We run a fleet of humanoid robots that handle goods in our warehouses, and we repair them ourselves.
We need a right-hand, five-finger dexterous robotic hand for their arms.

1. Volume is 1,500 a year. We aim at EUR 2,000 for a complete hand.
2. The arm ends in a socket for a 38 mm spigot, 8.5 mm deep, with a face for a 40 mm collar. Four M3 screws enter radially, 4.4 mm from its floor, 90 degrees apart and 45 degrees off the palm's plane. The arm has no room for any part of the hand's drives.
3. Mass is at most 500 g. From the socket's floor to the longest fingertip is at most 200 mm, and the palm is at most 85 mm wide at the knuckles.
4. Thumb and index finger pinch with 15 N. The four fingers together grip with 50 N.
5. Hooked fingers hold a static load of 20 kg.
6. The empty hand closes in 0.7 s at 24 V.
7. If the supply fails, the hand keeps its hold.
8. The thumb meets the index and the middle finger, and also lies flat beside the palm so that the hand slips between cartons.
9. The supply is 24 V, sagging to 12 and rising to 28, with 60 W at most. Some arms speak RS-485, others CAN FD. Four wires in all reach the middle of the wrist.
10. Each fingertip senses force and its direction, up to 20 N.
11. The hands get knocked against shelves. A knock on a finger or the thumb must not damage its drive.
12. Use is indoors and dry, but carton dust and lint must stay out of drives and wiring.
13. Our technicians change a finger with hand tools within 30 minutes. A reset button and a status light are on the hand itself.

---

**What a fingertip asks of the knuckle**

I start with how many drives there are. A useful finger bends at two joints and a thumb at three, which makes eleven. One motor for each looks attractive, but a 12 mm gearmotor weighs about 22 g. My budget with six comes to 413 g; five more add 109 g and pass the 500 g limit, before their electronics and their cost. So each finger gets one motor at the knuckle, the thumb gets two, and links bend the other five joints.

The link multiplies the load. On the middle finger the pad's centre is 29.5 mm beyond the mid joint, which is 37 mm from the knuckle and turns 1.155 times as far over its range, and 1.19 times as fast at the open end. There the effective lever is 29.5 + 37 cos 26° + 1.19 × 29.5 = 98 mm, and a quarter of the 50 N grip asks 12.5 N × 98 mm = 1.23 N m. The index finger's 15 N pinch works on at most 83.5 mm and asks 1.25 N m. I design for a peak of 1.3 N m.

The arm has no room, so the motors lie side by side in the palm. A bevel pair of 2:1 would load the planetary head with 0.65 N m, and each finger would need a brake to keep its hold without power. A worm and a 25-tooth wheel ask far less of the head: 0.15 N m × 25 × 0.36 = 1.35 N m, less a little for the return spring. The worm's lead angle is 4.6°, so it locks as long as friction stays above tan 4.6° × cos 20° = 0.075. I take 0.12 for the grease. Speed follows: 550 rpm / 25 is 132 degrees a second, and 81° of travel takes 0.61 s.

At a pitch radius of 5.0 mm the teeth carry 1.3 / 0.005 = 260 N. I estimate 1,250 MPa on the flanks, still to be tested. Bronze is out, so worm and wheel are both 16MnCr5, case-hardened. The wheel's teeth are gashed to a throat that wraps the worm. A 3 × 8 mm thrust ball bearing takes the worm's push to the motor's threaded nose.

Knocks decide how the wheel meets the finger. Keyed to the shaft, it would send every blow into its teeth. Instead it turns freely on the shaft, and an arm on it pushes a bar across the finger's root. A blow on the back of the finger lifts the bar off the arm, and the finger folds. A compression spring draws a rod that is pinned in the outer segment, with 5 N on a 3.2 mm lever when open, and keeps bar and arm together. It also opens the finger and takes up the play.

The knuckle block, worm, wheel and motor are the same in all four fingers, which the cost aim wants. Blocks and first segments are milled from 7075. Casting the segments would need four tools, and every pin bore would still be machined. The coupling links are laser-cut from stainless 420 and hardened.

**A thumb that swings through the palm's corner**

To lie flat and also face the fingers, the thumb swings 90° about an axis along the palm. A gearmotor stands on that axis and turns the carrier directly. A squarely met pinch lies in a plane through this axis, so the swing drive sees only side loads: 1.1 N m at 78 mm is 14 N. Its 900:1 head locks itself. A slit hub clamps a bronze liner on the round shaft as a clutch, set to slip at 1.1 N m, to spare the head in a sideways knock. But that is the head's own peak, so the setting must come down by the clutch's scatter, still to be measured, and the 14 N with it.

For flexion, the pinch asks 15 N × 78 mm = 1.17 N m, and the dust seal up to 0.03 more. The swing bracket fills the palm's corner, so there is no room for another worm box. I lay the motor along the thumb and let it turn a screw with a lead of 1 mm. At 33% efficiency, 0.1 N m gives 2π × 0.1 × 0.33 / 0.001 = 207 N. Two links anchored on the carrier turn that into at least 1.28 N m. The links pull at a slant, so the bronze nut slides on two guide rods.

The opening for this swing is 57 mm long. A rigid shield would have to slide over the fingers' hollow, so I close it with a folded silicone bellows. The covers press its lip onto a printed nylon ring, and its mouth snaps behind a barb on the thumb's rubber cuff. Neither end is bonded, so it can be replaced.

**Frame, skin and wiring**

With a load-bearing shell, the fingers would lose their support each time it came off for a repair. I use a milled 6061 frame instead, with slanted seats for the four finger blocks, and hang the covers on it. The back takes the knocks and is milled from 6061 with a 1.2 mm wall. That is dear, so the palm cover and the dark rim round the knuckles are moulded in PC-ABS; at 1,500 a year their tools pay.

Hung across the hand, 20 kg acts about 100 mm beyond the wrist flange: 196 N × 0.1 m = 20 N m. Four M3 screws on a 24 mm circle join flange and frame, and the loaded pair takes under 500 N each.

A converter feeds the motors at 14 V. The controller holds them to 4 A together, which is 56 W. Below 15 V the converter passes its input on, and the hand slows. A switch behind the wrist cover selects the bus.

Each fingertip has a tactile board under a conductive silicone cushion with six domes; their sum gives force and their differences direction. The board slopes into the tip's nose, where a pinch bears. A finger's flat lead rolls onto a 5.8 mm drum at the knuckle as it rolls off a 5 mm drum at the mid joint. That ratio, 1.16, matches the joints' 1.155 over their range, so the lead hardly slackens or pulls.

Fingers are built as modules, and each is screwed to the frame with two screws and a dowel. The thumb follows with its bracket, then the wrist and the main board. All leads are plugged in from the open back before the shell goes on. Bellows and palm cover come last. To change a finger, a technician undoes three cover screws, slips off the bellows, undoes three shell screws and two block screws, and unplugs two leads.

**Against the brief**

The model that follows has none of the changes asked for below yet; they hold up its release.

- Cost: not costed; parts and assembly have to be priced before release. Six drives, common finger drives, moulded covers and bought dowels serve it.
- Arm socket: met; 38 mm spigot, 40 mm collar, M3 threads at 4.4 mm.
- Mass: budgeted at 413 g, to be weighed. Length about 174 of 200 mm and palm about 76 of 85 mm: met.
- Pinch and grip: not shown yet. At the pads' centres and 24 V a finger asks 1.25 of 1.3 N m, the thumb 1.20 of 1.28. Those margins are only 4% and 6%, on an assumed friction, and the peak lasts about a second before the locked drives hold. The levers of a pinch on the tips' noses have to be worked out. The gearmotors are made to order, so their ratings must be proved, and both forces measured.
- 20 kg: the drives bear it with the handle on the first segments, where 49 N × 17 mm = 0.83 N m. At the first segment's end it asks 49 N × 37 mm = 1.81 N m, which is beyond the motor's peak, but the locked worm holds it: the flanks go to 1,250 × √(1.81 / 1.3) = 1,475 MPa, where case-hardened 16MnCr5 stands 1,470 MPa in endless running and about 1.6 times that at rest. On the pads 49 N × 98 mm = 4.8 N m would be too much, so the handle must lie in the crook of the fingers. The whole hand needs a load test, with the handle at the first segments' ends.
- Closing: 0.61 s without load, plus run-up; to be tested.
- Hold without power: locks by calculation; creep under vibration to be tested.
- Thumb: met. It meets the index finger at 81° from flat, the middle finger at 90°.
- Supply: 56 W at the motors leaves 4 W for the converter's losses and the electronics, so 60 W is to be tested, as are 28 V and both buses. Four wires suffice: two for the supply, and two that the buses share. The controller leaves the motors 2.7 A at 16 V and 2.4 A under 15 V, and four fingers at their peak take 3 A, so all four at once would miss the 50 N grip below about 18 V. There it must tighten three fingers first, with 2.25 A, and the fourth, with 0.75 A, once they have locked; this sequence isn't in the model yet. Each finger would thus get its peak current; the grip at 12 V is to be tested.
- Touch to 20 N: to be tested.
- Knocks: met for a blow on a finger's back. Missed for a part-closed finger that is forced open, which still loads the teeth, and for thumb flexion, which has no clutch. For a sideways knock on the thumb, the swing clutch must be set below the head's peak, as said above. The worms and the thumb's screw must yield along their axes on disc springs preloaded above what they hold, 1.81 / 0.005 = 362 N on a worm, the screw both ways; the stroke has to be worked out and knock-tested, and costs length. In the thumb that may be 5 mm at most, since 15 N on a longer lever uses up the 0.08 N m that flexion has to spare.
- Dust: the bellows covers the thumb's opening, though its clamp breaks off beside the index motor. Missed at the finger knuckles, whose hinges and gears are open and rely on grease. Each knuckle needs a silicone sleeve, for which the bezel's 0.25 mm gap must widen, and the clamp's gap a foam strip. Motor and bezel leave that strip only about 0.3 mm, so its place has to be worked out too. The sleeve must be moulded to the open finger, as the spring has only 5 N × 3.2 mm × 1.19 = 0.019 N m to open it; the sleeve's drag, to be measured both ways, comes off the 0.05 N m that the pinch has to spare. Missed also at the mid joints and the thumb's end joint, where the flat leads lie open, and in the thumb's back, where the link's slot opens onto the screw. These need sleeves too, and their drag counts likewise; in the thumb it comes off the same 0.08 N m as the longer lever.
- Repair in 30 minutes: to be tested. Reset: met. The status light has to shine through the button's cap; to be tested.

Two more points stay open. The finger springs run near their fatigue limit, with an estimated safety of 1.14 from stop to stop, and need an endurance test. In an empty fist, two fingertips dent the bellows; its folds must be reshaped there, or shown not to wear through.

design.py (build123d, millimetres) builds the pieces and their assembly, and ends with product, the parts list, where each made piece names the folder of its shop programs. Part 1 of 3:

FILE: design.py
"""Five-finger robot hand, right: six motors, eleven joints.

z runs from the wrist to the fingertips, x across the palm (thumb at minus), y out of the palm.
Each limb is drawn about its own hinge: X along the pin, Z along the limb, Y toward its gripping side.
"""
import math
from bisect import bisect
from functools import cache
from itertools import accumulate

from build123d import *


# ---------------------------------------------------------------- wrist
PALM_BASE = 13.5
COLLAR_D, SPIGOT_D, SPIGOT_H = 40, 38, 8.5
MOUNT_HOLE_Z, MOUNT_THREAD = 4.4, 3.5
WRIST_COVER_T = 0.8
WRIST_SCREW_R, WRIST_ANGLES = 12, (45, 135, 225, 315)
WRIST_SCREW_Z = 1.2  # face of the countersunk heads
WRIST_WEB = (6.5, 9.5)  # floor between the lightening pockets and the board's recess
WRIST_WINDOW = (16, 7.4)
WRIST_BOARD_SCREWS = [(-13, 0), (13, 0), (0, -13)]
WRIST_DOWEL = (0, 9)
BOARD_T = 1.0

# ---------------------------------------------------------------- palm skin
# z, half width, height of the back, its fullness on the thumb side and the other, its arch, depth of the palm, its fullness
PALM_ROWS = [
    (11.5, 17.3, 19.2, 2.0, 2.0, 0.00, 19.2, 2.0),
    (13.5, 19.7, 19.7, 2.0, 2.0, 0.00, 19.7, 2.0),
    (15.0, 21.5, 19.8, 2.1, 2.1, 0.00, 20.0, 2.1),
    (18.0, 24.4, 19.8, 2.3, 2.4, 0.00, 20.3, 2.3),
    (21.0, 26.2, 19.8, 2.5, 2.9, 0.00, 20.4, 2.5),
    (27.0, 28.8, 19.7, 2.9, 3.7, 0.01, 20.3, 2.7),
    (33.0, 30.5, 19.7, 3.2, 4.3, 0.02, 20.0, 2.8),
    (42.0, 32.2, 19.6, 3.4, 4.8, 0.03, 19.4, 2.9),
    (53.0, 33.6, 19.4, 3.6, 5.2, 0.05, 18.6, 2.9),
    (65.0, 34.8, 19.0, 4.2, 5.6, 0.08, 17.8, 3.0),
    (76.0, 36.0, 18.5, 5.6, 6.0, 0.11, 16.2, 3.2),
    (85.0, 36.8, 17.8, 6.0, 6.0, 0.14, 11.8, 3.8),
    (93.0, 37.4, 16.6, 6.0, 6.0, 0.19, 7.5, 4.0),
    (107.5, 38.0, 14.3, 6.0, 6.0, 0.23, 5.0, 4.0),
]
# z, y of the hollow that the fingertips close into, y of the thumb's mound beside it
HOLLOW_ROWS = [(11.5, 60, 60), (22, 36, 48), (34, 22, 36), (44, 14.6, 29), (52, 10.8, 25.5), (58, 9.6, 23.6), (63, 9.4, 22), (68, 9.8, 20), (74, 11.4, 17.5), (80, 13.4, 17.2), (90, 20, 22), (107.5, 30, 30)]
MOUND_X = (3, -13)  # from the hollow to the top of the mound
PALM_STEP = 2  # between the sections of the skin
SHELL_WALL, COVER_WALL = 1.2, 1.3
COVER_FILLET, WELL_FILLET = 0.7, 0.35  # inside the palm cover, where its end wall and its screws' wells meet the skin
DRAFT = 1.5
COVER_TABS, TAB = [(1, 24), (1, 40), (1, 80), (-1, 80)], (1.1, 1, 1.5)  # side, z; thickness, width and reach of the tabs that locate the bezel
SEAM = 0.15  # the glue line between the shell and its bezel
RIM = 1.3  # width of the dark rim round the knuckles
# z, x of the inner and outer ridges, depth of the flutes between them
FLUTE_ROWS = [(11.5, 7.5, 18, 0), (26, 8, 19, 0), (42, 9, 22, 0.7), (60, 9.8, 25.5, 1.2), (80, 10.3, 29, 1.2), (94, 10.5, 30.5, 0.3), (107.5, 10.6, 31.5, 0)]
# x, z of the bottom, radius, lean, z of the lobes' ends to its left and right
NOTCHES = [(-20.3, 90.6, 2.6, -3, 100.2, 103.6), (-0.1, 92.5, 2.3, 0, 103.6, 102.8), (20.3, 88.2, 2.3, 3.5, 102.4, 98.2)]
LOBE_R = 3.2
NOTCH_WALL_Y = -3.5  # where the notches' walls end
DIMPLE_DEPTH, DIMPLE_WIDTH = 7.5, 3.7  # the back dives into each notch
# the shell's edge seen from the side: z, y on the thumb side, y on the other
SHELL_EDGE = [(15.5, -24, -24), (15.52, -20, -20), (15.56, -17, -17), (16, -14.6, -14), (17.5, -13.0, -10.6), (22, -12.6, -7.2), (31, -13.4, -6.5),
              (45, -13.9, -6.5), (60, -13.3, -6.5), (72, -10.4, -6.3), (82, -6.4, -6), (94, -5.4, -5.4), (110, -5.4, -5.4)]
SHELL_EDGE_X = 29
PALM_ARCH = [(-42, 86.2), (-29.6, 88), (-20, 89.9), (-10, 91.9), (0, 92.2), (10, 91), (20, 88), (29.4, 85.8), (42, 84)]
THUMB_OPENING = (16.6, 73.5)  # from z, to z
OPENING_BACK = [(0, 16.6), (-5.5, 18.6), (-9, 25), (-10.4, 34), (-10.9, 46), (-10.1, 60), (-7.2, 70), (0, 73.5)]  # y, z
OPENING_PALM = [(-16, 16.6), (-5, 18.5), (2.6, 26), (5, 40), (3.4, 56), (0.4, 66.5), (-6, 72), (-15, 73.4), (-24, 73.5)]  # x, z
BUTTON_Y, BUTTON_Z, BUTTON_D, CAP_D = -19.7, 28.7, 17, 9
BUTTON_TRAVEL = 0.25
CAP_GUIDE = 2  # length of the ring's bore: the cap stays in it while its foam gives
LIGHT_RING = (7.4, 8, 0.25)  # the groove in the cap: inside, outside, depth
BUTTON_PAD, PAD_SQUEEZE = (3, 2), 0.3  # foam between the cap and its switch takes up their tolerances

# ---------------------------------------------------------------- fingers
# knuckle centre, fan, roll, lean toward the palm, length of the first segment, size of the tip
FINGERS = {
    "Index": ((-29.6, -1.0, 94.4), -7.1, -9, 11.5, 32, "Index"),
    "Middle": ((-10.0, -3.4, 98.5), -2.5, -3, 10, 37, "Long"),
    "Ring": ((10.0, -3.4, 97.5), 2.5, 3, 11, 35, "Long"),
    "Little": ((29.4, -1.2, 92.2), 7.5, 9.5, 12, 29, "Little"),
}
KNUCKLE_RANGE, MID_RATIO = 81, 1.155
ROOT_EAR_R, ROOT_FORK = 4.9, 11.1
ROOT_SLOPE, ROOT_FILLET = 20, 3.1  # of the first segment's edge, where it meets the shell's lobe
KNUCKLE_GAP = 0.25
MID_FORK, TONGUE = 9, 8.7
TONGUE_R, TONGUE_HUB_R, SHOULDER_Z, SHOULDER_BEVEL = 7.6, 3.6, 7.3, 40
CHANNEL_W, CHANNEL_FLOOR, ROOT_FLOOR = MID_FORK, -TONGUE_R - 0.2, -7.2
DOG_Y, DOG_Z, CHEEK_ROOM = 2.4, (3.2, 8), 10  # the bar across the channel that the worm wheel pushes, and the room under it
GRIP_W, GRIP_FLOOR, GRIP_FROM, GRIP_PLATE_T = 10.8, 3.8, 9, 0.6  # the pad that closes the first segment's channel, and its steel back
GRIP_LENGTHS, GRIP_T, GRIP_CROWN_R = {"Short": 11, "Long": 16}, 1.8, 14
TIP_BEND = 26  # the outer segment is drawn along its bent half
TIP_LENGTHS = {"Long": 44.0, "Index": 38.7, "Little": 35.6}
# z, half width, back, gripping side, widest line, fullness of each half
TIP_ROWS = [(-8, 5.6, -3.2, 6.5, 0.0, 4.0, 5.0), (-5, 6.0, -5.6, 6.5, 0.0, 4.0, 5.0), (-2, 6.1, -7.7, 6.4, -0.3, 3.6, 5.0), (2, 6.0, -9.3, 6.0, -0.8, 3.2, 4.5),
            (8, 6.0, -10.6, 3.6, -1.5, 2.8, 3.2), (16, 5.9, -11.8, 1.8, -2.6, 2.6, 2.8), (23, 6.1, -11.3, 1.8, -2.8, 2.6, 2.6), (30, 6.35, -9.7, 2.2, -2.6, 2.6, 2.5),
            (35, 6.35, -8.4, 1.6, -2.7, 2.7, 2.4)]
TIP_DOME, TIP_END_Y = 9.0, -5.0
NAIL_LINE = [(4, 8.4), (-3.5, 10.2), (-7.8, 14.0), (-8.9, 22), (-7.4, 31), (-6.1, 38), (-5.4, 46)]  # y, z: metal behind it, pad before it
CORE_W = 7.6  # the tip's core carries the tactile board
# The board slopes down into the tip's nose, where a pinch bears: its slope and the y of its front edge, which lies SENSOR_BACK behind the tip's end
SENSOR_SEATS, SENSOR_BACK = {"Finger": (22, -5.5), "Thumb": (35, -6.7)}, 2.8
SENSOR, SENSOR_CORNER, ELECTRODE_PITCH = (7, 12, 0.8), 2.5, (3.2, 3.8)
SENSOR_CONTACTS, CONTACT_D = [(0, side * ELECTRODE_PITCH[1] / 2) for side in (-1, 1)], 1.4  # two, so that the cushion fits either way round
CUSHION_T, DOME_H, DOME_D, CUSHION_SQUEEZE = 0.6, 0.4, 2.4, 0.25  # the sensor's conductive cushion, on which the pad presses
PIN_D, PIN_PLAY, JOINT_BUSH = 2, 0.03, (3.6, 8.4)
LINK_T, LINK_W, LINK_EYE_R, LINK_X = 1.2, 2.2, 1.8, 2.7
ANCHOR_R, ANCHOR_ANGLE, LUG_R, LUG_ANGLE = 5.4, -20, 4.8, 57  # the crossed four-bar
ANCHOR_X, CRANK_BENDS = 3.6, (14.5, 5.5)  # a finger's link is cranked out to the clevis in the block; the bends count from its other eye
SLOT_W, SLOT_FLOOR, TONGUE_FLOOR = 1.6, 0.5, -4
# The sensor's flat lead has a lane of its own, opposite the link. It rolls onto a drum at the knuckle as it rolls off one at the mid joint,
# so that it neither slackens nor pulls: the drums' diameters are as the joints' angles, inversely
KNUCKLE_DRUM_D, JOINT_DRUM_D, DRUM_L, LEAD_T, LEAD_SLOT = 5.8, 5, 1.7, 0.05, (-3.0, -0.4)
# A compression spring opens the finger, and takes up all its play: a rod that is pinned in the tongue draws it against a rib in the channel
SPRING_D, SPRING_WIRE, SPRING_COILS, SPRING_FREE, SPRING_L = 5.4, 0.55, 11.5, 22, 14.9
HOOK_R, HOOK_ANGLE, ROD_SLOT, ROD_HEAD_T = 3.7, -120, (-1.6, 1), 1
SPRING_SEAT, RIB, RIB_TOP, RIB_SLOT_W, TAIL_Z = -6.4, (-7, -5.4), -0.6, 3.2, -4.2  # z counts from the mid joint; the tongue's tail passes the rib

# ---------------------------------------------------------------- knuckle drive
MODULE, WHEEL_TEETH, WHEEL_W, WORM_PITCH_D, BACKLASH = 0.4, 25, 3.8, 5, 0.05
LEAD_ANGLE = math.degrees(math.asin(MODULE / WORM_PITCH_D))
WORM_LEAD = math.pi * MODULE / math.cos(math.radians(LEAD_ANGLE))
WHEEL_PITCH_R = WHEEL_TEETH * WORM_LEAD / (2 * math.pi)
WORM_Y = -round(WHEEL_PITCH_R + WORM_PITCH_D / 2, 2)
WORM_D, WORM_ROOT_D = WORM_PITCH_D + 2 * MODULE, WORM_PITCH_D - 2.5 * MODULE
WORM_HUB_D, COLLAR_T, WORM_END = 3, 0.7, 4.2
WHEEL_GAPS, WHEEL_CORE_R, WHEEL_ARM_R = 9, 3.2, 6.4  # the wheel is a sector with an arm
OPEN_ANGLE = 17  # between an open finger and its block, whose motor leans away from the back shell
BLOCK_W, BLOCK_FOOT, BLOCK_END, CHEEK_R = 10.4, 2.4, -23.4, 3.4
WORM_SLOT, WORM_SLOT_TOP, WHEEL_SLOT, BUSH_PROUD = 6.8, -4.9, 4, 0.05  # the wheel runs between the ends of the two bushes
LANE_X, LANE_FLOOR = -3.8, -3.6  # the cheek on this side is a wall between the gears and the sensor's lead
BRIDGE, BRIDGE_Y, HOME_GAP = (2.6, 4.95), -5.2, 0.1  # carries the worm's end and stops the open finger; the wheel finds its zero on it, just past open
BLOCK_SCREWS, BLOCK_DOWEL = (-16.8, -21.2), -12.2
MOTOR_D, MOTOR_L, MOTOR_FACE = 12, 32.5, -14.1
NOSE_D, NOSE_L, NOSE_THREAD, NOSE_PITCH = 9, 4.5, 3.5, 0.5  # a motor is screwed home on its face
BUSH_D, BUSH_L = NOSE_D - NOSE_PITCH, 1.5  # its nose backs the thrust bush, and that the thrust bearing
THRUST_D, THRUST_L, THRUST_WASHER = 8, 3.5, 1  # F3-8M
COLLAR_AT = NOSE_L + BUSH_L + THRUST_L  # from the motor's face
END_BUSH_D, END_BUSH_L, END_BUSH_FLANGE, END_PLAY = 3, 1.6, (3.8, 0.4), 0.1
TANG, TANG_L, HUB_START = 1.5, 3, 1.2  # a worm ends in a tang, so far from the motor's face, which slides in the slot of the motor's shaft
WORM_THREAD = (-2.6, BRIDGE[0] - END_BUSH_FLANGE[1] - END_PLAY)
WORM_COLLAR = (MOTOR_FACE + COLLAR_AT, MOTOR_FACE + COLLAR_AT + COLLAR_T)
SHAFT_D, SHAFT_L = 3, 14.6
HINGE_BUSH, HINGE_FLANGE = (4.5, 1.8), (5.8, 0.3)

# ---------------------------------------------------------------- thumb
SWING_AXIS, THUMB_SPREAD, THUMB_RISE = (-13, 8.5), 44, 16
FLEX_OUT, FLEX_Z, THUMB_L = 16.4, 38, 52
SWING_RANGE, FLEX_RANGE = (-THUMB_SPREAD, 90 - THUMB_SPREAD), 59  # it swings from the plane of the palm to square with it
END_RANGE, NUT_TRAVEL = 61.5, 7.2  # what the links give over that flexion
THUMB_ROWS = [(20.5, 9.3, -12.3, 6.4, -3, 3.0, 3.0), (31.6, 9.15, -11.9, 6.2, -3, 2.9, 3.2), (42.6, 8.5, -10.8, 5.2, -2.8, 2.8, 4.0), (56.6, 7.6, -9.6, 4.2, -2.2, 2.8, 4.0)]
THUMB_TIP_ROWS = [(-7.4, 8.2, -10.4, 6.0, -2.4, 2.8, 3.4), (0.6, 7.8, -10.0, 6.2, -2.4, 2.8, 3.0), (5.6, 7.5, -9.7, 5.8, -2.8, 2.7, 2.4), (9.6, 7.1, -9.4, 4.8, -3.4, 2.7, 2.2), (13.6, 6.5, -9.1, 3.4, -4.2, 2.7, 2.1)]
THUMB_DOME, THUMB_END_Y, THUMB_FALL = 9.2, -6.8, 0.28
THUMB_NAIL_LINE = [(8, 1.6), (3, 4.2), (-0.6, 5.5), (-3.8, 6.2), (-5.9, 8), (-6.4, 13.6), (-6.8, 19.6), (-7.2, 27)]
THUMB_FORK, THUMB_TONGUE, THUMB_EAR_R, THUMB_NOTCH_Z = 10.3, 10, 3.5, 45  # the tip's shoulder folds into a notch of the fork
CUFF, CUFF_CORNER = (21, 31.6, 41.6, 4.2), 1.2  # from z, to z, end of its tongue, y of the tongue's edge; its corner
THUMB_ROOT = (16.6, 16, 5.2, -3, -7)  # width, depth, corner, y of its middle, z of its end
SCREW_Y, SCREW_D, SCREW_LEAD, SCREW_PITCH = -3.8, 4, 1, 0.5
THUMB_MOTOR_L, THUMB_MOTOR_FACE, THUMB_CAP_D = 25, 16.9, 9.4  # a shorter motor of the fingers' diameter; its slim encoder passes the carrier
THUMB_BORE_D = MOTOR_D + 0.4  # the motor's room, bored from the root
NUT_L, NUT_Z, YOKE_W, YOKE_LUG_Y = 5, 30.3, 10.4, -8.7
TRUNNION_D, TRUNNION_Z = 2.5, 0.3  # the push links hang on two journals of the yoke itself, ahead of its middle
END_WALL, THUMB_LEAD_Y = (41.6, 43.5), 2.6  # the sensor's lead is laid into an open slot with this floor
GUIDE_X, GUIDE_Y, GUIDE_L = 3.4, 1.1, 20  # two rods take the push links' side load off the screw
PUSH_R, PUSH_ANGLE, PUSH_X, THUMB_LUG_R, THUMB_LUG_ANGLE = 7, 103, 6, 7, -118
CARRIER_FORK, CARRIER_W, CARRIER_Z, CARRIER_TOP, HUB_R, PIVOT_L = 17.3, 22, (21.6, 31.5), 28.3, 4.6, 5.2
BRACKET_Z, JAW_R, JAW_BACK, SWING_SHAFT_D, SWING_TAIL_D = (18, 36), 6, 7.3, 4, 3
# The carrier's slit hub clamps a bronze liner on the round shaft; two nested conical washers keep the screw at 800 N. It slips at 1.1 N m, and so spares the gearhead
LINER_D, LINER_FLANGE, LINER_SLIT, CLUTCH_SCREW, CLUTCH_WASHER = 5, (5.6, 0.3), 1, (4.8, 25.8), (2.2, 5, 0.4, 0.48)
FORK_BACK = -8.4  # the face between the carrier's cheeks
SWING_BEARING_D, SWING_BEARING_W, SWING_BEARING_FLANGE = 9, 2.5, (10.2, 0.6)  # F684 above, MF93 below
SWING_HEAD, SWING_MOTOR_L, SWING_CAP, PILOT_L = (14, 10), 29, (7, 6), 1.6
SWING_EAR, EAR_SCREWS = (4.3, 1.5), [(-3.4, 8.75), (0.8, 8.75)]  # the gearhead's torque arm
STOP_R, STOP_PAST = 7.2, 1  # two horns of the carrier meet a pin at this radius, so many degrees past each end of the swing
BRACKET_SCREWS, BRACKET_DOWEL, BRACKET_BACK = [(5.8, 22.5), (5.8, 31.5)], (5.8, 27), 11
# the bellows' crests from the palm outward: near side x, y, far side x, y, z below, z above, tilt
BELLOWS_RINGS = [(-21, -9, 1, 12, 21, 66, 0), (-29.5, -7, -3, 25, 18.5, 68, 0), (-34.4, 1, -10.6, 32.8, 19.3, 67, -9), (-38.4, 9, -19.8, 37, 20, 62, -12),
                 (-42.2, 17, -24.8, 39.8, 23.2, 53.6, -9), (-45.6, 23.4, -29.8, 41.5, 27, 52, 0), (-49, 28.6, -34.4, 43.7, 31.1, 52, 16)]
# Depth of the fold that follows each crest: far side, above, near side, below. The folds pay out what the thumb's range asks
FOLD_DEPTHS = [(0, 0, 0, 0), (3.6, 4, 7, 0.3), (4.8, 8, 5.1, 2.9), (5.8, 6.6, 4.9, 5.3), (3.4, 2.9, 3.5, 4.6), (0.3, 0, 0.3, 1), (0, 0, 0, 0)]
BELLOWS_WALL = 0.65  # of silicone, 40 Shore A
MOUTH_GRIP, BARB = 0.3, (0.5, 1)  # the bellows' mouth is stretched over the cuff, behind a barb of this height and length
# Round the thumb's opening the covers press the bellows' lip onto a ring, and its bead hooks behind that ring; depths count from the skin
LIP_W, LIP_DEPTH, BEAD_DEPTH = 2.7, (1.2, 2), 2.9
RING_W, RING_DEPTH, RING_LEG_Y = (1.6, 1.6), (1.9, 3.3), -3.6  # under the covers, and within the opening; its leg behind the bezel is broad, up to this y
RING_GAP, LIP_GAP = (7, 45.5), (-3.6, 56)  # ring and lip break off beside the index finger's motor: below this y, above this z

# ---------------------------------------------------------------- frame and main board
PLATE_Y, FOOT_W, FOOT_TOP, POST_R = (3, 6.5), 23.4, 18, 2.7
TRUNK_Y, TRUNK_WAY = -3, (12.6, -0.6)  # the wrist board's socket stands in a slot of the foot, which is open toward the back: width, y of its end
PLATE_OUTLINE = [(-1.5, FOOT_TOP), (FOOT_W / 2, FOOT_TOP), (FOOT_W / 2, 20), (21, 27), (26, 44), (31.5, 66), (32, 78), (10, 84), (-10, 85), (-32, 80), (-32, 70), (-24, 66.5), (-5, 66.5), (-5, 42), (-1.5, 37)]
PLATE_WINDOWS = [((6, 14.6), (50, 62))]
WEB_Y, WEB_OUTLINE = -6, [(-1.5, FOOT_TOP), (FOOT_W / 2, FOOT_TOP), (FOOT_W / 2, 36), (1.7, 46), (-1.5, 46)]  # the plate is thicker where it leaves the foot
SPINE_OUTLINE = [(0, 40), (POST_R, 40), (POST_R, 45), (1.8, 51), (1.8, 82.5), (0, 82.5)]  # half of the rib between the two middle motors
SIDE_RIBS, RIB_W, SHELL_POST_R = [(-17.6, 70), (15.6, 42)], 2.6, 2.2  # x, z from where each runs between two motors to a post for the back shell
SHORT_POST_Y = -5.5  # the post on the thumb's side ends short of the carrier
SEAT_T, CUTTER_WAY = 2.7, 3.2  # frame under the heads of a knuckle block's screws; the narrowest gap between two ribs
SHELL_SCREWS, SHELL_BOSS_Y = [(-18.5, 77.5), (18.3, 76), (0, 48.5)], -9.6  # the first two pass posts, the third the rib
COVER_SCREWS, WELL_FLOOR = [(0, 79), (23, 48), (17, 31)], 1.5
BOARD_Y, BOARD_Z, MAIN_BOARD_T = -9.9, 31, 1.6  # its palm side and its middle; it is thick enough to press the plugs on
BOARD_BACK = BOARD_Y - MAIN_BOARD_T
BOARD_OUTLINE = [(-17, -12), (12.4, -12), (12.4, -6.8), (19.4, -6.8), (22.5, -2.2), (22.5, 12), (-22.5, 12), (-22.5, -4)]  # seen from the palm; the thumb's leads pass its notch
BOARD_SCREWS = [(POST_R - FOOT_W / 2, 22.5), (FOOT_W / 2 - POST_R, 22.5), (0, 40)]
# All sockets lie on the board's back: x, z, and the way along z that the mouth of a side-entry JST SH faces
MOTOR_SOCKETS = {"Index": (-17.5, 39.6, 1), "Middle": (-7.7, 39.6, 1), "Ring": (7.7, 39.6, 1), "Little": (17.5, 39.6, 1), "Thumb": (-17.6, 33, -1), "Swing": (-7.8, 33, -1)}
SENSOR_SOCKETS = {"Index": (0.2, 34), "Middle": (7.2, 30.8), "Ring": (13.2, 34.2), "Little": (19.2, 34.2), "Thumb": (18.8, 29)}  # the flat leads' plugs are pressed on
TRUNK_SOCKET, PLUG_REACH, PLUG_H, UPRIGHT_PLUG_H, SENSOR_PLUG_H = (0, 23, -1), 4.6, 1.5, 6.3, 1  # with their plugs in
SWITCH_SIZE, SWITCH_H = (4.2, 3.2, 1.8), 2.5

# ---------------------------------------------------------------- fits; bought pins, shafts and bearings keep their sizes
PRESS = 0.02
PIN_SEAT, SHAFT_SEAT, BEARING_SEAT = PIN_D - PRESS, SHAFT_D - PRESS, SWING_BEARING_D - 0.01
SHAFT_BORE = SHAFT_D + PIN_PLAY
LEAD_IN = 0.3  # chamfer of every seat's mouth; plain pins are pressed flush with a face

DRILL_POINT = 0.3  # of its diameter
LOW = (Align.CENTER, Align.CENTER, Align.MIN)


# ================================================================ sections and lofts
def polar(radius, angle):
    """(y, z) of a point in a limb's side view; the angle runs from Z toward Y."""
    return radius * math.sin(math.radians(angle)), radius * math.cos(math.radians(angle))


def turned(point, angle):
    """A (y, z) point turned about the hinge, from Z toward Y."""
    return polar(math.hypot(*point), math.degrees(math.atan2(*point)) + angle)


def between(rows, s):
    """The row at s, on curves that pass through the given rows and never overshoot them."""
    rates = [[(v - u) / (b[0] - a[0]) for u, v in zip(a, b)] for a, b in zip(rows, rows[1:])]
    slopes = [rates[0], *([2 * p * q / (p + q) if p * q > 0 else 0 for p, q in zip(a, b)] for a, b in zip(rates, rates[1:])), rates[-1]]
    k = min(max(bisect([r[0] for r in rows], s) - 1, 0), len(rows) - 2)
    h = rows[k + 1][0] - rows[k][0]
    t = (s - rows[k][0]) / h
    return [(1 + 2 * t) * (1 - t) ** 2 * a + t * (1 - t) ** 2 * h * p + t * t * (3 - 2 * t) * b + t * t * (t - 1) * h * q
            for a, b, p, q in zip(rows[k], rows[k + 1], slopes[k], slopes[k + 1])]


def oval(turn, fullness):
    """A point on a unit superellipse: fullness 2 is a circle, 6 nearly a square."""
    c, s = math.cos(turn), math.sin(turn)
    r = (abs(c) ** fullness + abs(s) ** fullness) ** (-1 / fullness)
    return r * c, r * s


def spaced(points, count):
    """count + 1 points at even steps along a fine line of points."""
    run = [0, *accumulate(math.dist(a, b) for a, b in zip(points, points[1:]))]
    spots = [(bisect(run, s := run[-1] * k / count) - 1, s) for k in range(count)]
    return [*(tuple(u + (v - u) * (s - run[i]) / (run[i + 1] - run[i]) for u, v in zip(points[i], points[i + 1])) for i, s in spots), points[-1]]


def ring(points):
    """A closed smooth section."""
    return Wire([Edge.make_spline([Vector(p) for p in points], periodic=True, parameters=list(range(len(points) + 1)))])


def arch(points):
    """A smooth section that a straight line closes."""
    return Wire([Edge.make_spline([Vector(p) for p in points], parameters=list(range(len(points)))), Edge.make_line(points[-1], points[0])])


def limb(rows, count=16):
    """A finger's skin along Z through rows (z, half width, back, gripping side, widest line, two fullnesses)."""
    run = [0, *accumulate(math.hypot(b[0] - a[0], b[1] - a[1]) for a, b in zip(rows, rows[1:]))]
    table, sections = [(s, *r) for s, r in zip(run, rows)], []
    for k in range(count):
        _, z, half, back, front, mid, n_back, n_front = between(table, run[-1] * k / (count - 1))
        fine = []
        for i in range(241):
            turn = math.pi / 2 + i * math.pi / 120
            n, depth = (n_front, front - mid) if math.sin(turn) > 0 else (n_back, mid - back)
            u, v = oval(turn, n)
            fine.append((half * u, mid + depth * v, z))
        sections.append(ring(spaced(fine, 24)[:-1]))
    return Solid.make_loft(sections)


def domed(rows, depth, end_y, fall=0.0):
    """The rows with a fingertip's dome on the last one; its gripping side leaves that row at the slope fall."""
    z, half, back, front, mid, n_back, n_front = rows[-1]
    steps = [(f, depth * math.sqrt(1 - f * f)) for f in (0.96, 0.87, 0.75, 0.6, 0.45, 0.3, 0.16)]
    return [*rows, *((z + on, half * f, end_y + (back - end_y) * f, end_y + (front - fall * on - end_y) * f, end_y + (mid - end_y) * f, 2 + (n_back - 2) * f, n_front) for f, on in steps)]


def back_relief(x, z):
    """How far the flutes and the dimples at the notches lie under the plain back."""
    _, inner, outer, depth = between(FLUTE_ROWS, z)
    a = abs(x)
    phase = 0.5 + a / (2 * inner) if a < inner else min((a - inner) / (outer - inner), 1)
    flute = depth * (math.hypot(math.sin(math.pi * phase), 0.22) - 0.22) / 0.8
    dimples = 0
    for nx, nz, radius, lean, *_ in NOTCHES:
        up = z - nz - radius
        away = math.hypot(x - nx - max(up, 0) * math.tan(math.radians(lean)), min(up, 0) * 0.72)
        dimples += DIMPLE_DEPTH * math.exp(-(away / DIMPLE_WIDTH) ** 2)
    return flute + dimples


def hollowed(x, y, z):
    """The palm's height y, pressed down smoothly to its hollow."""
    t = min(max((MOUND_X[0] - x) / (MOUND_X[0] - MOUND_X[1]), 0), 1)
    _, hollow, mound = between(HOLLOW_ROWS, z)
    ceiling = hollow + (mound - hollow) * t * t * (3 - 2 * t)
    return y / (1 + (y / ceiling) ** 6) ** (1 / 6)


@cache
def palm_grid(side):
    """The sections of the back (-1) or of the palm (1) as points, from the little finger's side to the thumb's."""
    grid = []
    for k in range(round((PALM_ROWS[-1][0] - PALM_ROWS[0][0]) / PALM_STEP) + 1):
        z, half, high, n_thumb, n_little, bow, deep, n_palm = between(PALM_ROWS, PALM_ROWS[0][0] + k * PALM_STEP)
        fine = []
        for i in range(301):
            u, v = oval(i * math.pi / 300, n_palm if side > 0 else n_little if i < 150 else n_thumb)
            y = hollowed(half * u, deep * v, z) if side > 0 else high * v * (1 - bow * u * u) - back_relief(half * u, z) * v * v
            fine.append(((half - y * math.tan(math.radians(DRAFT))) * u, side * y if 0 < i < 300 else 0, z))
        grid.append(spaced(fine, 24 if side > 0 else 64))
    return grid


def palm_points(side, wall):
    """The sections of the back or the palm, moved in by the wall."""
    grid, moved = palm_grid(side), []
    for k, row in enumerate(grid):
        points = []
        for i, point in enumerate(row):
            across = Vector(row[min(i + 1, len(row) - 1)]) - Vector(row[max(i - 1, 0)])
            along = Vector(grid[min(k + 1, len(grid) - 1)][i]) - Vector(grid[max(k - 1, 0)][i])
            normal = across.cross(along).normalized() * side
            points.append(tuple(Vector(point) - Vector(normal.X, normal.Y, 0) * (wall / (1 - normal.Z ** 2))))
        moved.append(points)
    return moved


@cache
def palm_half(side, wall=0.0):
    """The solid under the back's or the palm's skin; with a wall, the room inside it, which runs 1 past the parting."""
    past = -side * bool(wall)
    rows = palm_points(side, wall)[::1 if side < 0 else 2]
    return Solid.make_loft([arch([(r[0][0], past, r[0][2]), *r[1:-1], (r[-1][0], past, r[-1][2])]) for r in rows])


@cache
def palm_whole(wall=0.0):
    """Back and palm as one solid, as far up as the thumb's opening reaches."""
    rows = list(zip(palm_points(1, wall), palm_points(-1, wall)))[:35:2]
    return Solid.make_loft([ring([*palm[:-1], *back[:0:-2]]) for palm, back in rows])


def slab(x=(-60, 60), y=(-60, 60), z=(-60, 130)):
    """A box between limits."""
    return Solid.make_box(x[1] - x[0], y[1] - y[0], z[1] - z[0], Plane((x[0], y[0], z[0])))


def pocket(x, y, z, radius):
    """A pocket that is milled along Y, with the cutter's radius in its corners."""
    with BuildPart() as room:
        with BuildSketch(Plane.XZ.offset(-y[1])):
            with Locations((sum(x) / 2, sum(z) / 2)):
                RectangleRounded(x[1] - x[0], z[1] - z[0], min(radius, (x[1] - x[0]) / 2 - 0.001))
        extrude(amount=y[1] - y[0])
    return room.part


def tunnel(x, y, z, radius):
    """A pocket that is milled along Z."""
    with BuildPart() as room:
        with BuildSketch(Plane.XY.offset(z[0])):
            with Locations((sum(x) / 2, sum(y) / 2)):
                RectangleRounded(x[1] - x[0], y[1] - y[0], radius)
        extrude(amount=z[1] - z[0])
    return room.part


def hole(at, along, d, depth, **more):
    """A drilled hole: d is the drill, depth that of its point; more may be "ream", "countersink", or "tap" with "tap_depth" and "pitch"."""
    return dict(at=tuple(at), along=tuple(along), d=d, depth=depth, **more)


def seat(at, along, d, depth, **more):
    """A reamed hole with a lead-in at its mouth."""
    return hole(at, along, math.floor((d - 0.15) * 10) / 10, depth, ream=d, countersink=round(d + 2 * LEAD_IN, 1), **more)


def drill(holes):
    """Takes the holes out of the part that is being built."""
    for h in holes:
        plane, d = Plane(h["at"], z_dir=h["along"]), h.get("ream", h["d"])
        profile = [(0, 0), (d / 2, 0), (d / 2, h["depth"] - DRILL_POINT * d), (0, h["depth"])]
        if "tap" in h:
            profile[1:2] = [(h["tap"] / 2, 0), (h["tap"] / 2, h["tap_depth"]), (d / 2, h["tap_depth"])]
        if "countersink" in h:
            profile[1:2] = [(h["countersink"] / 2, 0), (profile[1][0], h["countersink"] / 2 - profile[1][0])]
        outline = Wire.make_polygon([plane.from_local_coords((r, 0, z)) for r, z in profile])
        add(Solid.revolve(Face(outline), 360, Axis(plane.origin, plane.z_dir)), mode=Mode.SUBTRACT)


def turn(profile):
    """Adds the solid that (radius, z) points give about Z to the part that is being built."""
    add(Solid.revolve(Face(Wire.make_polygon([(r, 0, z) for r, z in profile])), 360, Axis.Z))


# ================================================================ where the limbs lie
def knuckle_at(name):
    centre, fan, roll = FINGERS[name][:3]
    return Pos(*centre) * Rot(0, fan, 0) * Rot(0, 0, roll)


def block_at(name):
    return segment_at(name) * Rot(OPEN_ANGLE, 0, 0)


def segment_at(name):
    return knuckle_at(name) * Rot(-FINGERS[name][3], 0, 0)


def tip_at(name):
    return segment_at(name) * Pos(0, 0, FINGERS[name][4]) * Rot(-TIP_BEND, 0, 0)


def spot(place, x=0.0, y=0.0, z=0.0):
    """A limb's point in the hand's coordinates."""
    return tuple((place * Pos(x, y, z)).position)


def way(place, x=0.0, y=0.0, z=0.0):
    """A limb's direction in the hand's coordinates."""
    return tuple((place * Pos(x, y, z)).position - place.position)


CARRIER_AT = Pos(*SWING_AXIS, 0) * Rot(0, 0, 270 - THUMB_SPREAD)
THUMB_IN_CARRIER = Pos(0, -FLEX_OUT, FLEX_Z) * Rot(90 - THUMB_RISE, 0, 0)
THUMB_AT = CARRIER_AT * THUMB_IN_CARRIER
THUMB_TIP_AT = THUMB_AT * Pos(0, 0, THUMB_L)


# ================================================================ covers
def root_edge(gap=0.0):
    """Draws a first segment's lower end, moved out by gap, from its back round the ear to the ear's lowest point."""
    r = ROOT_EAR_R + gap
    fillet_end = RadiusArc((-r, 0), Vector(-ROOT_EAR_R - ROOT_FILLET, 0) + Vector(*polar(ROOT_FILLET - gap, ROOT_SLOPE)), gap - ROOT_FILLET) @ 1
    RadiusArc((-r, 0), (0, -r), -r)
    return PolarLine(fillet_end, 14, 180 - ROOT_SLOPE) @ 1


def finger_way(name, gap):
    """The room that a finger sweeps, widened by gap."""
    r = ROOT_EAR_R + gap
    with BuildPart() as room:
        with BuildSketch(Plane.YZ):
            with BuildLine():
                back = root_edge(gap)
                Polyline((0, -r), (14, -r - 2), (14, 20), (back.X, 20), back)
            make_face()
        extrude(amount=10, both=True)
    return segment_at(name) * room.part


def notch(x, z, radius, lean, left, right, gap=0.0, flare=0.01):
    """The gap between two knuckles, widened by gap; it opens toward the back by the draft, and flare rounds the lobes' corners."""
    sections = []
    for y in (-26, 3):
        r, u = radius + gap + (-y - 8) * math.tan(math.radians(1)), []
        for side, top in ((-1, left), (1, right)):
            up = top - z - radius - flare
            wide = r + up * 0.05
            corner = [(side * (wide + flare * (1 - math.cos(a))), 0, up + flare * math.sin(a)) for a in (0, 0.75, 1.5)] if flare > 1 else [(side * wide, 0, up)]
            u += [Edge.make_line((side * r, 0, 0), corner[0]), *([Edge.make_three_point_arc(*corner)] if flare > 1 else []), *Wire.make_polygon([corner[-1], (corner[-1][0], 0, 24), (0, 0, 26)], close=False).edges()]
        sections.append(Pos(x, y, z + radius) * Rot(0, lean, 0) * Wire([Edge.make_three_point_arc((-r, 0, 0), (0, 0, -r), (r, 0, 0)), *u]))
    return Solid.make_loft(sections, ruled=True)


def shell_window(gap):
    """All that lies within the shell's edge, less gap."""
    sections = []
    for x in (-45, 45):
        share = (1 + x / SHELL_EDGE_X) / 2
        edge = [Vector(x, left + (right - left) * share - gap, z + gap) for z, left, right in SHELL_EDGE]
        corners = [edge[-1], (x, -30, edge[-1].Z), (x, -30, edge[0].Z - 0.1), edge[0]]
        steps = [0, *accumulate(math.hypot(b[0] - a[0], b[1] - a[1]) for a, b in zip(SHELL_EDGE, SHELL_EDGE[1:]))]
        sections.append(Wire([Edge.make_spline(edge, parameters=steps), *Wire.make_polygon(corners, close=False).edges()]))
    with BuildPart() as window:
        add(Solid.make_loft(sections, ruled=True))
        add([notch(*n, RIM + gap, LOBE_R) for n in NOTCHES], mode=Mode.SUBTRACT)
        for name in FINGERS:
            add(finger_way(name, KNUCKLE_GAP + RIM + 2.5 * gap), mode=Mode.SUBTRACT)
    return window.part


def opening_back(gap=0.0):
    """The bezel's share of the opening for the thumb."""
    middle = sum(THUMB_OPENING) / 2
    edge = [(y + gap * bool(y), z + gap * (middle - z) / 28) for y, z in OPENING_BACK]
    with BuildPart() as opening:
        with BuildSketch(Plane.YZ.offset(-12)):
            with BuildLine():
                Spline(*edge)
                Polyline(edge[-1], (2, edge[-1][1]), (2, edge[0][1]), edge[0])
            make_face()
        extrude(amount=-60)
    return opening.part


def opening_palm(gap=0.0):
    """The palm cover's share of the opening for the thumb; it widens outward by the draft."""
    middle, sections = sum(THUMB_OPENING) / 2, []
    for y in (-1, 70):
        grow = y * math.tan(math.radians(DRAFT)) - gap
        edge = [Vector(x + grow, y, z + grow * (z - middle) / 28) for x, z in OPENING_PALM]
        corners = [edge[-1], (-72, y, edge[-1].Z), (-72, y, edge[0].Z), edge[0]]
        sections.append(Wire([Edge.make_spline(edge, tangents=[(1, 0, 0), (-1, 0, 0)]), *Wire.make_polygon(corners, close=False).edges()]))
    return Solid.make_loft(sections, ruled=True)


SHELL_HOLES = [hole((x, SHELL_BOSS_Y, z), (0, -1, 0), 1.6, 5.7, tap=2, tap_depth=4.5) for x, z in SHELL_SCREWS]


def make_back_shell(holes=SHELL_HOLES):
    with BuildPart() as room:
        add(palm_half(-1, SHELL_WALL))
        add(slab(y=(-30, -16.3), z=(0, SHELL_EDGE[0][0] + SHELL_WALL)), mode=Mode.SUBTRACT)  # a lip stiffens the wrist end
        with Locations(*[Pos(x, SHELL_BOSS_Y, z) * Rot(90, 0, 0) for x, z in SHELL_SCREWS]):
            Cone(2.2, 4.8, 12, align=LOW, mode=Mode.SUBTRACT)  # screw bosses
    x, z = SHELL_SCREWS[2]
    with BuildPart() as shell:
        add(palm_half(-1))
        add(shell_window(SEAM).fuse(slab((x - 4, x + 4), (-14, SHELL_BOSS_Y + 1), (z - 4, z + 4))), mode=Mode.INTERSECT)  # the middle boss stands above the edge
        add(room.part, mode=Mode.SUBTRACT)
        with BuildSketch(Plane.XZ.offset(14)):
            with Locations((0, BUTTON_Z)):
                Circle(BUTTON_D / 2)
        extrude(amount=10, mode=Mode.SUBTRACT)
        drill(holes)
    return shell.part


def bezel_outside():
    """The bezel's skin, with the shell's seat and the notches."""
    with BuildPart() as outside:
        add(palm_half(-1))
        add(slab(z=(0, PALM_BASE)), mode=Mode.SUBTRACT)
        add(shell_window(0), mode=Mode.SUBTRACT)
        add([notch(*n) for n in NOTCHES], mode=Mode.SUBTRACT)
    return outside.part


def bezel_inside():
    """What is taken out of the bezel from the palm's side: its room, the fingers' ways and the thumb's opening."""
    with BuildPart() as room:
        add(palm_half(-1, COVER_WALL))
        add([notch(*n, RIM - 0.1) for n in NOTCHES], mode=Mode.SUBTRACT)
    return [room.part, *(finger_way(name, KNUCKLE_GAP) for name in FINGERS), opening_back(), slab((-28, 28), (NOTCH_WALL_Y, 2), (82, 112))]


def make_bezel():
    with BuildPart() as bezel:
        add(bezel_outside())
        for room in bezel_inside():
            add(room, mode=Mode.SUBTRACT)
    return bezel.part


def under_arch(inset):
    """All that lies below the palm cover's upper end, less inset."""
    sections = []
    for y in (-2, 24):
        edge = [Vector(x, y, z - inset - y * math.tan(math.radians(8))) for x, z in PALM_ARCH]
        sections.append(Wire([Edge.make_spline(edge), *Wire.make_polygon([edge[-1], (42, y, PALM_BASE - 2 * inset), (-42, y, PALM_BASE - 2 * inset), edge[0]], close=False).edges()]))
    return Solid.make_loft(sections, ruled=True)

def cover_outside():
    """The palm cover's skin, with the thumb's opening and the wells of its screws."""
    with BuildPart() as outside:
        add(palm_half(1))
        add(under_arch(0), mode=Mode.INTERSECT)
        add(opening_palm(), mode=Mode.SUBTRACT)
        with Locations(*[Pos(x, PLATE_Y[1], z) * Rot(-90, 0, 0) for x, z in COVER_SCREWS]):
            with Locations((0, 0, WELL_FLOOR)):
                Cone(2.2, 2.55, 20, align=LOW, mode=Mode.SUBTRACT)
            Cylinder(1.25, WELL_FLOOR, align=LOW, mode=Mode.SUBTRACT)
    return outside.part


def cover_tabs():
    """Ribs on the wall, whose tapered ends reach past the parting, inside the bezel."""
    thick, wide, reach = TAB
    wall = [(z, x) for (x, _, z), *_ in palm_points(1, COVER_WALL)]

    def section(side, z, y, outer):
        x, grow = between(wall, z - wide / 2)[1], y * math.tan(math.radians(DRAFT / 2))
        return Wire.make_polygon([(side * (x + u), y, z + v * (wide / 2 + grow)) for u, v in ((-thick - grow, -1), (outer, -1), (outer, 1), (-thick - grow, 1))])

    with BuildPart() as tabs:
        add([Solid.make_loft([section(*tab, 0, 1), section(*tab, 14, 1)]) for tab in COVER_TABS])
        add(palm_half(1, COVER_WALL / 2), mode=Mode.INTERSECT)
        add([Solid.make_loft([section(*tab, -reach, -0.4), section(*tab, 0, -0.1)]) for tab in COVER_TABS])
    return tabs.part


def cover_inside():
    with BuildPart() as room:
        add(palm_half(1, COVER_WALL))
        add(under_arch(COVER_WALL), mode=Mode.INTERSECT)
        fillet(room.edges().filter_by(lambda e: e.center().Y > 0).sort_by(Axis.Z)[-1], COVER_FILLET)
        with Locations(*[Pos(x, PLATE_Y[1], z) * Rot(-90, 0, 0) for x, z in COVER_SCREWS]):
            Cone(3.3, 3.75, 20, align=LOW, mode=Mode.SUBTRACT)
        fillet(room.edges(Select.LAST).filter_by(GeomType.BSPLINE), WELL_FILLET)
    return room.part


def make_palm_cover():
    with BuildPart() as cover:
        add(cover_outside())
        add(cover_inside(), mode=Mode.SUBTRACT)
        add(cover_tabs())
    return cover.part


def bellows_skin(s, angle):
    """A point of the bellows' skin, s crests from the palm, and the way inward from it. The crests are narrow and the folds wide."""
    _, x0, y0, x1, y1, z0, z1, tilt = between([(k, *r) for k, r in enumerate(BELLOWS_RINGS)], s)
    across, centre = Vector(x1 - x0, y1 - y0, 0) / 2, Vector(x0 + x1, y0 + y1, z0 + z1) / 2
    upward = (Vector(0, 0, 1) - Vector(-across.Y, across.X, 0).normalized() * math.tan(math.radians(tilt))) * ((z1 - z0) / 2)
    u, v = oval(angle, 2.2 + 0.022 * s * s)
    inward = -(across.normalized() * u + upward.normalized() * v).normalized()
    depth = sum(d * max(math.cos(angle - k * math.pi / 2), 0) ** 2 for k, d in enumerate(FOLD_DEPTHS[int(s)]))
    return centre + across * u + upward * v + inward * (depth * (1 - math.cos(math.pi * s) ** 4)), inward


@cache
def bellows_cone(wall=0.0):
    """The folded cone of the bellows; with a wall, the room that a ball of that radius leaves as it rolls along the skin."""
    fine, last, rays = 40, len(BELLOWS_RINGS) - 1, []
    for angle in (k * math.pi / 10 for k in range(20)):
        skin, points = [bellows_skin(i / fine, angle) for i in range(last * fine + 5)], []
        for i, (point, inward) in enumerate(skin):
            near = [((p - point).dot(inward), (p - point).cross(inward).length) for p, _ in skin[max(i - 8, 0):i + 9]]
            points.append(tuple(point + inward * max(deep + math.sqrt(wall ** 2 - off ** 2) for deep, off in near if off <= wall)))
        rays.append([*(p for k, steps in enumerate((10, 14, 18, 20, 16, 10)) for p in spaced(points[k * fine:(k + 1) * fine + 1], steps)[:-1]), points[last * fine], points[-1]])
    return Solid.make_loft([ring(points) for points in zip(*rays)])


@cache
def bellows_region(gap):
    """The corner of the palm that the bellows closes, less gap."""
    with BuildPart() as region:
        add(opening_palm(gap))
        add(slab(y=(-5, 0)), mode=Mode.SUBTRACT)
        add(opening_back(gap).cut(slab(y=(0, 5))))
    return region.part


def beside_motor(y, z):
    return slab((-50, -20), (-30, y), (z, 90))


def cuff_skin(grow):
    return limb([(z, half + grow, back - grow, front + grow, *rest) for z, half, back, front, *rest in THUMB_ROWS], 8)


def bracket_way():
    return Solid.make_cylinder(JAW_R + 0.2, 4, Plane((*SWING_AXIS, BRACKET_Z[0] - 0.2)))


def bellows_outside():
    with BuildPart() as outside:
        add(palm_whole().fuse(bellows_cone()))
        add(bellows_region(0.05), mode=Mode.INTERSECT)
        add((palm_whole(LIP_DEPTH[0]) & bellows_region(-LIP_W)) - beside_motor(*LIP_GAP))
    return outside.part


def bellows_inside():
    barb_end = CUFF[0] + BARB[1]
    with BuildPart() as inside:
        add(bellows_cone(BELLOWS_WALL))
        add(THUMB_AT * slab(z=(barb_end, 40)), mode=Mode.SUBTRACT)
        add(THUMB_AT * cuff_skin(-MOUTH_GRIP).fuse(cuff_skin(BARB[0]) & slab(z=(0, barb_end - 0.02))))
        add(palm_whole(LIP_DEPTH[1]) - (slab() - bellows_region(-RING_W[0] - 0.05) - beside_motor(*RING_GAP) - palm_whole(BEAD_DEPTH)))
        with Locations(block_at("Index") * Pos(0, WORM_Y, MOTOR_FACE - MOTOR_L / 2)):  # the wall gives way to the index finger's motor
            Cylinder(MOTOR_D / 2 + 0.1, MOTOR_L + 2)
        add(bracket_way())  # and to the thumb's bracket
    return inside.part


def make_bellows_ring():
    """The inner jaw of the bellows' clamp. A rib stands on the frame's plate, and a foot between the wrist flange and the thumb's bracket."""
    rib, foot = slab((-4, 12), z=(40, 68)), slab((-30, -FOOT_W / 2), (-6, FOOT_W / 2), (PALM_BASE + 0.1, BRACKET_Z[0] - 0.3))
    with BuildPart() as backing:
        add(palm_whole(RING_DEPTH[0]))
        add(bellows_region(-RING_W[0]), mode=Mode.INTERSECT)
        add(bellows_region(RING_W[1]) - slab(y=(-30, RING_LEG_Y)), mode=Mode.SUBTRACT)
        add(palm_whole(RING_DEPTH[1]) - rib, mode=Mode.SUBTRACT)
        for room in (slab((-10, 20), (-30, PLATE_Y[1]), (30, 90)), beside_motor(*RING_GAP), bracket_way()):
            add(room, mode=Mode.SUBTRACT)
        add(palm_whole(BEAD_DEPTH + 0.1) & foot)
    return backing.part


def make_bellows():
    with BuildPart() as bellows:
        add(bellows_outside())
        add(bellows_inside(), mode=Mode.SUBTRACT)
    return bellows.part


# ================================================================ fingers
def segment_rows(name):
    length = FINGERS[name][4]
    return [(-6, 7.4, -12.4, 5.3, 0.3, 3.2, 5), (4, 7.3, -11.6, 5.3, 0.3, 3.2, 5), (13, 6.95, -10.4, 5.2, 0.3, 3.2, 4.5),
            (length - 8, 6.85, -9.6, 5.1, 0.3, 3.3, 4.5), (length, 6.65, -9.2, 4.9, 0.3, 3.4, 4.5), (length + 4, 6.45, -8.3, 4.7, 0.0, 3.4, 4.5),
            (length + 6, 6.0, -7.2, 4.2, -0.8, 3.6, 4.5), (length + 7.2, 5.0, -5.8, 3.4, -1.6, 4.0, 4.5)]


SPRING_Y = round(polar(HOOK_R, HOOK_ANGLE)[0], 1)


def segment_holes(name):
    """The seats of both hinge pins, and that of the spring."""
    length = FINGERS[name][4]
    return [*(seat((-between(segment_rows(name), z)[1] - 0.05, 0, z), (1, 0, 0), d, 17) for z, d in ((0, SHAFT_SEAT), (length, PIN_SEAT))),
            hole((0, SPRING_Y, length + RIB[0]), (0, 0, 1), SPRING_D + 0.1, SPRING_SEAT - RIB[0] + DRILL_POINT * SPRING_D)]


def grip_size(name):
    return "Long" if FINGERS[name][5] == "Long" else "Short"


# The rooms under a first segment's dog, for the wheel and the link, and for the block's cheeks and the lead: x, y, z and corner radius
ROOT_TUNNELS = [((-half, half), (ROOT_FLOOR, DOG_Y), (DOG_Z[0], CHEEK_ROOM), radius) for half, radius in ((CHANNEL_W / 2 - 0.3, 2.1), (ROOT_FORK / 2, 1.6))]


def make_segment(name, drilled=True):
    """A finger's first segment: a channel with a fork at each end. The worm wheel closes it by the dog across its root, and lets it fold away from a blow."""
    length, channel = FINGERS[name][4], (-CHANNEL_W / 2, CHANNEL_W / 2)
    with BuildPart() as segment:
        with BuildSketch(Plane.YZ):
            with BuildLine():
                back = root_edge()
                Polyline((-3.2, length + 6.6), (back.X, length + 6.6), back)
                RadiusArc((0, -ROOT_EAR_R), (ROOT_EAR_R, 0), -ROOT_EAR_R)
                Polyline((ROOT_EAR_R, 0), (6, 6), (6, length - 8), (3.6, length))
                Spline((3.6, length), (1.2, length + 4.4), (-3.2, length + 6.6), tangents=[(-0.3, 1), (-1, 0)])
            make_face()
        extrude(amount=9, both=True)
        for room in (slab((-ROOT_FORK / 2, ROOT_FORK / 2), (-15, 9), (-9, DOG_Z[0])), tunnel(*ROOT_TUNNELS[-1]),
                     pocket(channel, (CHANNEL_FLOOR, 9), (DOG_Z[1], length + RIB[0]), 1.6), pocket(channel, (RIB_TOP, 9), (DOG_Z[1], length), 1.6),
                     pocket(channel, (CHANNEL_FLOOR, 9), (length + RIB[1], length + 12), 1.6),
                     slab((-RIB_SLOT_W / 2, RIB_SLOT_W / 2), (SPRING_Y - LINK_EYE_R - 0.3, 9), (length + RIB[0] - 1, length)),
                     pocket((-MID_FORK / 2, MID_FORK / 2), (-15, 9), (length - 2, length + 12), 2.6),
                     pocket((-GRIP_W / 2, GRIP_W / 2), (GRIP_FLOOR, 9), (GRIP_FROM, GRIP_FROM + GRIP_LENGTHS[grip_size(name)]), 2)):
            add(room, mode=Mode.SUBTRACT)
        if drilled:
            drill(segment_holes(name))
        add(limb(segment_rows(name), 30), mode=Mode.INTERSECT)
    return segment.part


def stretched(z, size):
    """A station of the long fingertip on a tip of that size: the hinge and the dome keep their sizes."""
    short = TIP_LENGTHS["Long"] - TIP_LENGTHS[size]
    return z - short * min(max((z - 8) / (TIP_ROWS[-1][0] - 8), 0), 1)


@cache
def tip_skin(size):
    if size == "Thumb":
        return limb(domed(THUMB_TIP_ROWS, THUMB_DOME, THUMB_END_Y, THUMB_FALL), 28)
    return limb(domed([(stretched(r[0], size), *r[1:]) for r in TIP_ROWS], TIP_DOME, TIP_END_Y), 36)


def nail_line(size):
    return THUMB_NAIL_LINE if size == "Thumb" else [(y, stretched(z, size)) for y, z in NAIL_LINE]


def pad_side(size):
    """All that lies on the pad's side of a tip's metal back."""
    line = nail_line(size)
    with BuildPart() as region:
        with BuildSketch(Plane.YZ):
            with BuildLine():
                Spline(*line)
                Polyline(line[-1], (line[-1][0], 52), (12, 52), (12, line[0][1]), line[0])
            make_face()
        extrude(amount=12, both=True)
    return region.part


def pad_middle(size):
    """Where along a tip its rated load bears."""
    return 12.2 if size == "Thumb" else TIP_LENGTHS[size] - 14.5


def sensor_at(size):
    """The tactile board's place in a tip: its Y runs up the slope, toward the hinge."""
    slope, y = SENSOR_SEATS["Thumb" if size == "Thumb" else "Finger"]
    end = THUMB_TIP_ROWS[-1][0] + THUMB_DOME if size == "Thumb" else TIP_LENGTHS[size]
    return Pos(0, y, end - SENSOR_BACK) * Rot(slope - 90, 0, 0) * Pos(0, SENSOR[1] / 2, 0)


def on_sensor(size, along):
    """(y, z) in a tip of a point under the tactile board, so far from its middle toward the hinge."""
    return spot(sensor_at(size), 0, along)[1:]


def tip_core(size):
    """The core that the pad covers."""
    (top, rear), front = on_sensor(size, SENSOR[1] / 2 + 0.3), on_sensor(size, -SENSOR[1] / 2 - 2)
    with BuildPart() as core:
        with BuildSketch(Plane.YZ):
            Polygon((-12, 2.5), (top, 2.5), (top, rear), front, (-12, front[1]), align=None)
        extrude(amount=CORE_W / 2, both=True)
    return core.part


def sensor_room(size):
    """The pocket for the chip under the tactile board, and the groove for its lead."""
    (_, rear), (low, front) = on_sensor(size, SENSOR[1] / 2 - 1.2), on_sensor(size, 1.2 - SENSOR[1] / 2)
    return [pocket((LEAD_SLOT[0], 2.6), (round(low - 0.8, 1), 9), (rear, front), 1.6), pocket(LEAD_SLOT, (TONGUE_FLOOR, 9), (3.2 if size == "Thumb" else 5.9, rear + 3), 1.3)]


TIP_LUG, TIP_HOOK = polar(LUG_R, LUG_ANGLE - TIP_BEND), polar(HOOK_R, HOOK_ANGLE - TIP_BEND)
TIP_LANE_X = DRUM_L + 0.05 - TONGUE / 2
TIP_HOLES = [seat((TIP_LANE_X, 0, 0), (1, 0, 0), JOINT_BUSH[0], 9.5), seat((TONGUE / 2, *TIP_LUG), (-1, 0, 0), PIN_SEAT, 9), seat((TONGUE / 2, *TIP_HOOK), (-1, 0, 0), PIN_SEAT, 9)]


def make_tip(size, holes=TIP_HOLES):
    """A finger's outer segment: tongue, metal back and the core under its pad."""
    def bent(y, z):
        return turned((y, z), -TIP_BEND)

    with BuildPart() as outline:
        with BuildSketch(Plane.YZ):
            with BuildLine():
                ThreePointArc(bent(*polar(TONGUE_HUB_R, 150)), bent(*polar(TONGUE_HUB_R, 135)), bent(*polar(TONGUE_HUB_R, 122)))
                Polyline(bent(*polar(TONGUE_HUB_R, 122)), bent(5.7, 1.2), bent(6.2, 3), bent(5.8, SHOULDER_Z), (8, 50), (-18, 50), bent(-16, TAIL_Z), bent(-2, TAIL_Z), bent(*polar(TONGUE_HUB_R, 150)))
            make_face()
        extrude(amount=8, both=True)
        with BuildSketch(Plane.XZ.rotated((TIP_BEND, 0, 0))):  # the shoulders beside the tongue are bevelled
            x = TONGUE / 2 + 0.5
            Polygon((TONGUE / 2, -12), (x + 4, -12), (x + 4, SHOULDER_Z + 4 * math.tan(math.radians(SHOULDER_BEVEL))), (x, SHOULDER_Z), (TONGUE / 2, SHOULDER_Z), align=None)
            mirror(about=Plane.YZ)
        extrude(amount=18, both=True, mode=Mode.SUBTRACT)
    with BuildPart() as tip:
        add(outline.part)
        add(pad_side(size).cut(tip_core(size)), mode=Mode.SUBTRACT)
        add(pocket((LINK_X - SLOT_W / 2, LINK_X + SLOT_W / 2), (SLOT_FLOOR, 9), (-9, TIP_LUG[1] + LINK_EYE_R + 0.8), 1.3), mode=Mode.SUBTRACT)  # slots for the link and the spring's rod
        add(pocket(ROD_SLOT, (TONGUE_FLOOR, 9), (-10, 2.2), 1.3), mode=Mode.SUBTRACT)
        with BuildSketch(Plane.YZ.offset(TIP_LANE_X)):  # the lead's lane
            with Locations((TONGUE_FLOOR + 10, 5.9 - 10)):
                RectangleRounded(20, 20, 1.6)
        extrude(amount=-DRUM_L - 0.05, mode=Mode.SUBTRACT)
        add(pocket((-TONGUE / 2, 2.6 - TONGUE / 2), (TONGUE_FLOOR, 9), (3, 9.5), 1.3), mode=Mode.SUBTRACT)
        for room in sensor_room(size):
            add(room, mode=Mode.SUBTRACT)
        drill(holes)
        add(tip_skin(size), mode=Mode.INTERSECT)
    return tip.part


def make_pad(size):
    """A fingertip's rubber pad, hollowed for the core, the tactile board and its cushion."""
    top = sensor_at(size) * Pos(0, 0, SENSOR[2] + DOME_H + CUSHION_T - CUSHION_SQUEEZE)
    deep, (width, length, _) = 2.2, SENSOR
    ahead = deep * math.tan(math.radians(SENSOR_SEATS["Thumb" if size == "Thumb" else "Finger"][0]))
    with BuildPart() as room:  # its front wall stands along the mould's pull, so the nose bears on the cushion and not on the board's edge
        for place, more in ((top, 0), (top * Pos(0, -ahead / 2, -deep), ahead)):
            with BuildSketch(Plane(place)):
                RectangleRounded(width + 0.2, length + 0.2 + more, SENSOR_CORNER)
        loft(ruled=True)
    with BuildPart() as pad:
        add(pad_side(size))
        add(tip_core(size), mode=Mode.SUBTRACT)
        add(room.part, mode=Mode.SUBTRACT)
        add(tip_skin(size), mode=Mode.INTERSECT)
    return pad.part


def make_cushion():
    """The sensor's counter-electrode, of carbon-filled silicone. Two feet are bonded to the board's contacts with silver-filled silicone, and a dome stands on each of its six masked electrodes:
    the domes flatten under load, each up to 6 pF, whatever the object is made of. Their sum is the force, their differences its direction."""
    with BuildPart() as dome:
        with BuildSketch(Plane.XZ):
            with BuildLine():
                TangentArc((0, 0), (DOME_D / 2, DOME_H), tangent=(1, 0))
                Polyline((DOME_D / 2, DOME_H), (0, DOME_H), (0, 0))
            make_face()
        revolve(axis=Axis.Z)
    with BuildPart() as cushion:
        with GridLocations(*ELECTRODE_PITCH, 2, 3):
            add(dome.part)
        with Locations(*SENSOR_CONTACTS):
            Cylinder(CONTACT_D / 2, DOME_H, align=LOW)
        with BuildSketch(Plane.XY.offset(DOME_H)):
            RectangleRounded(*SENSOR[:2], SENSOR_CORNER)
        extrude(amount=CUSHION_T)
    return cushion.part
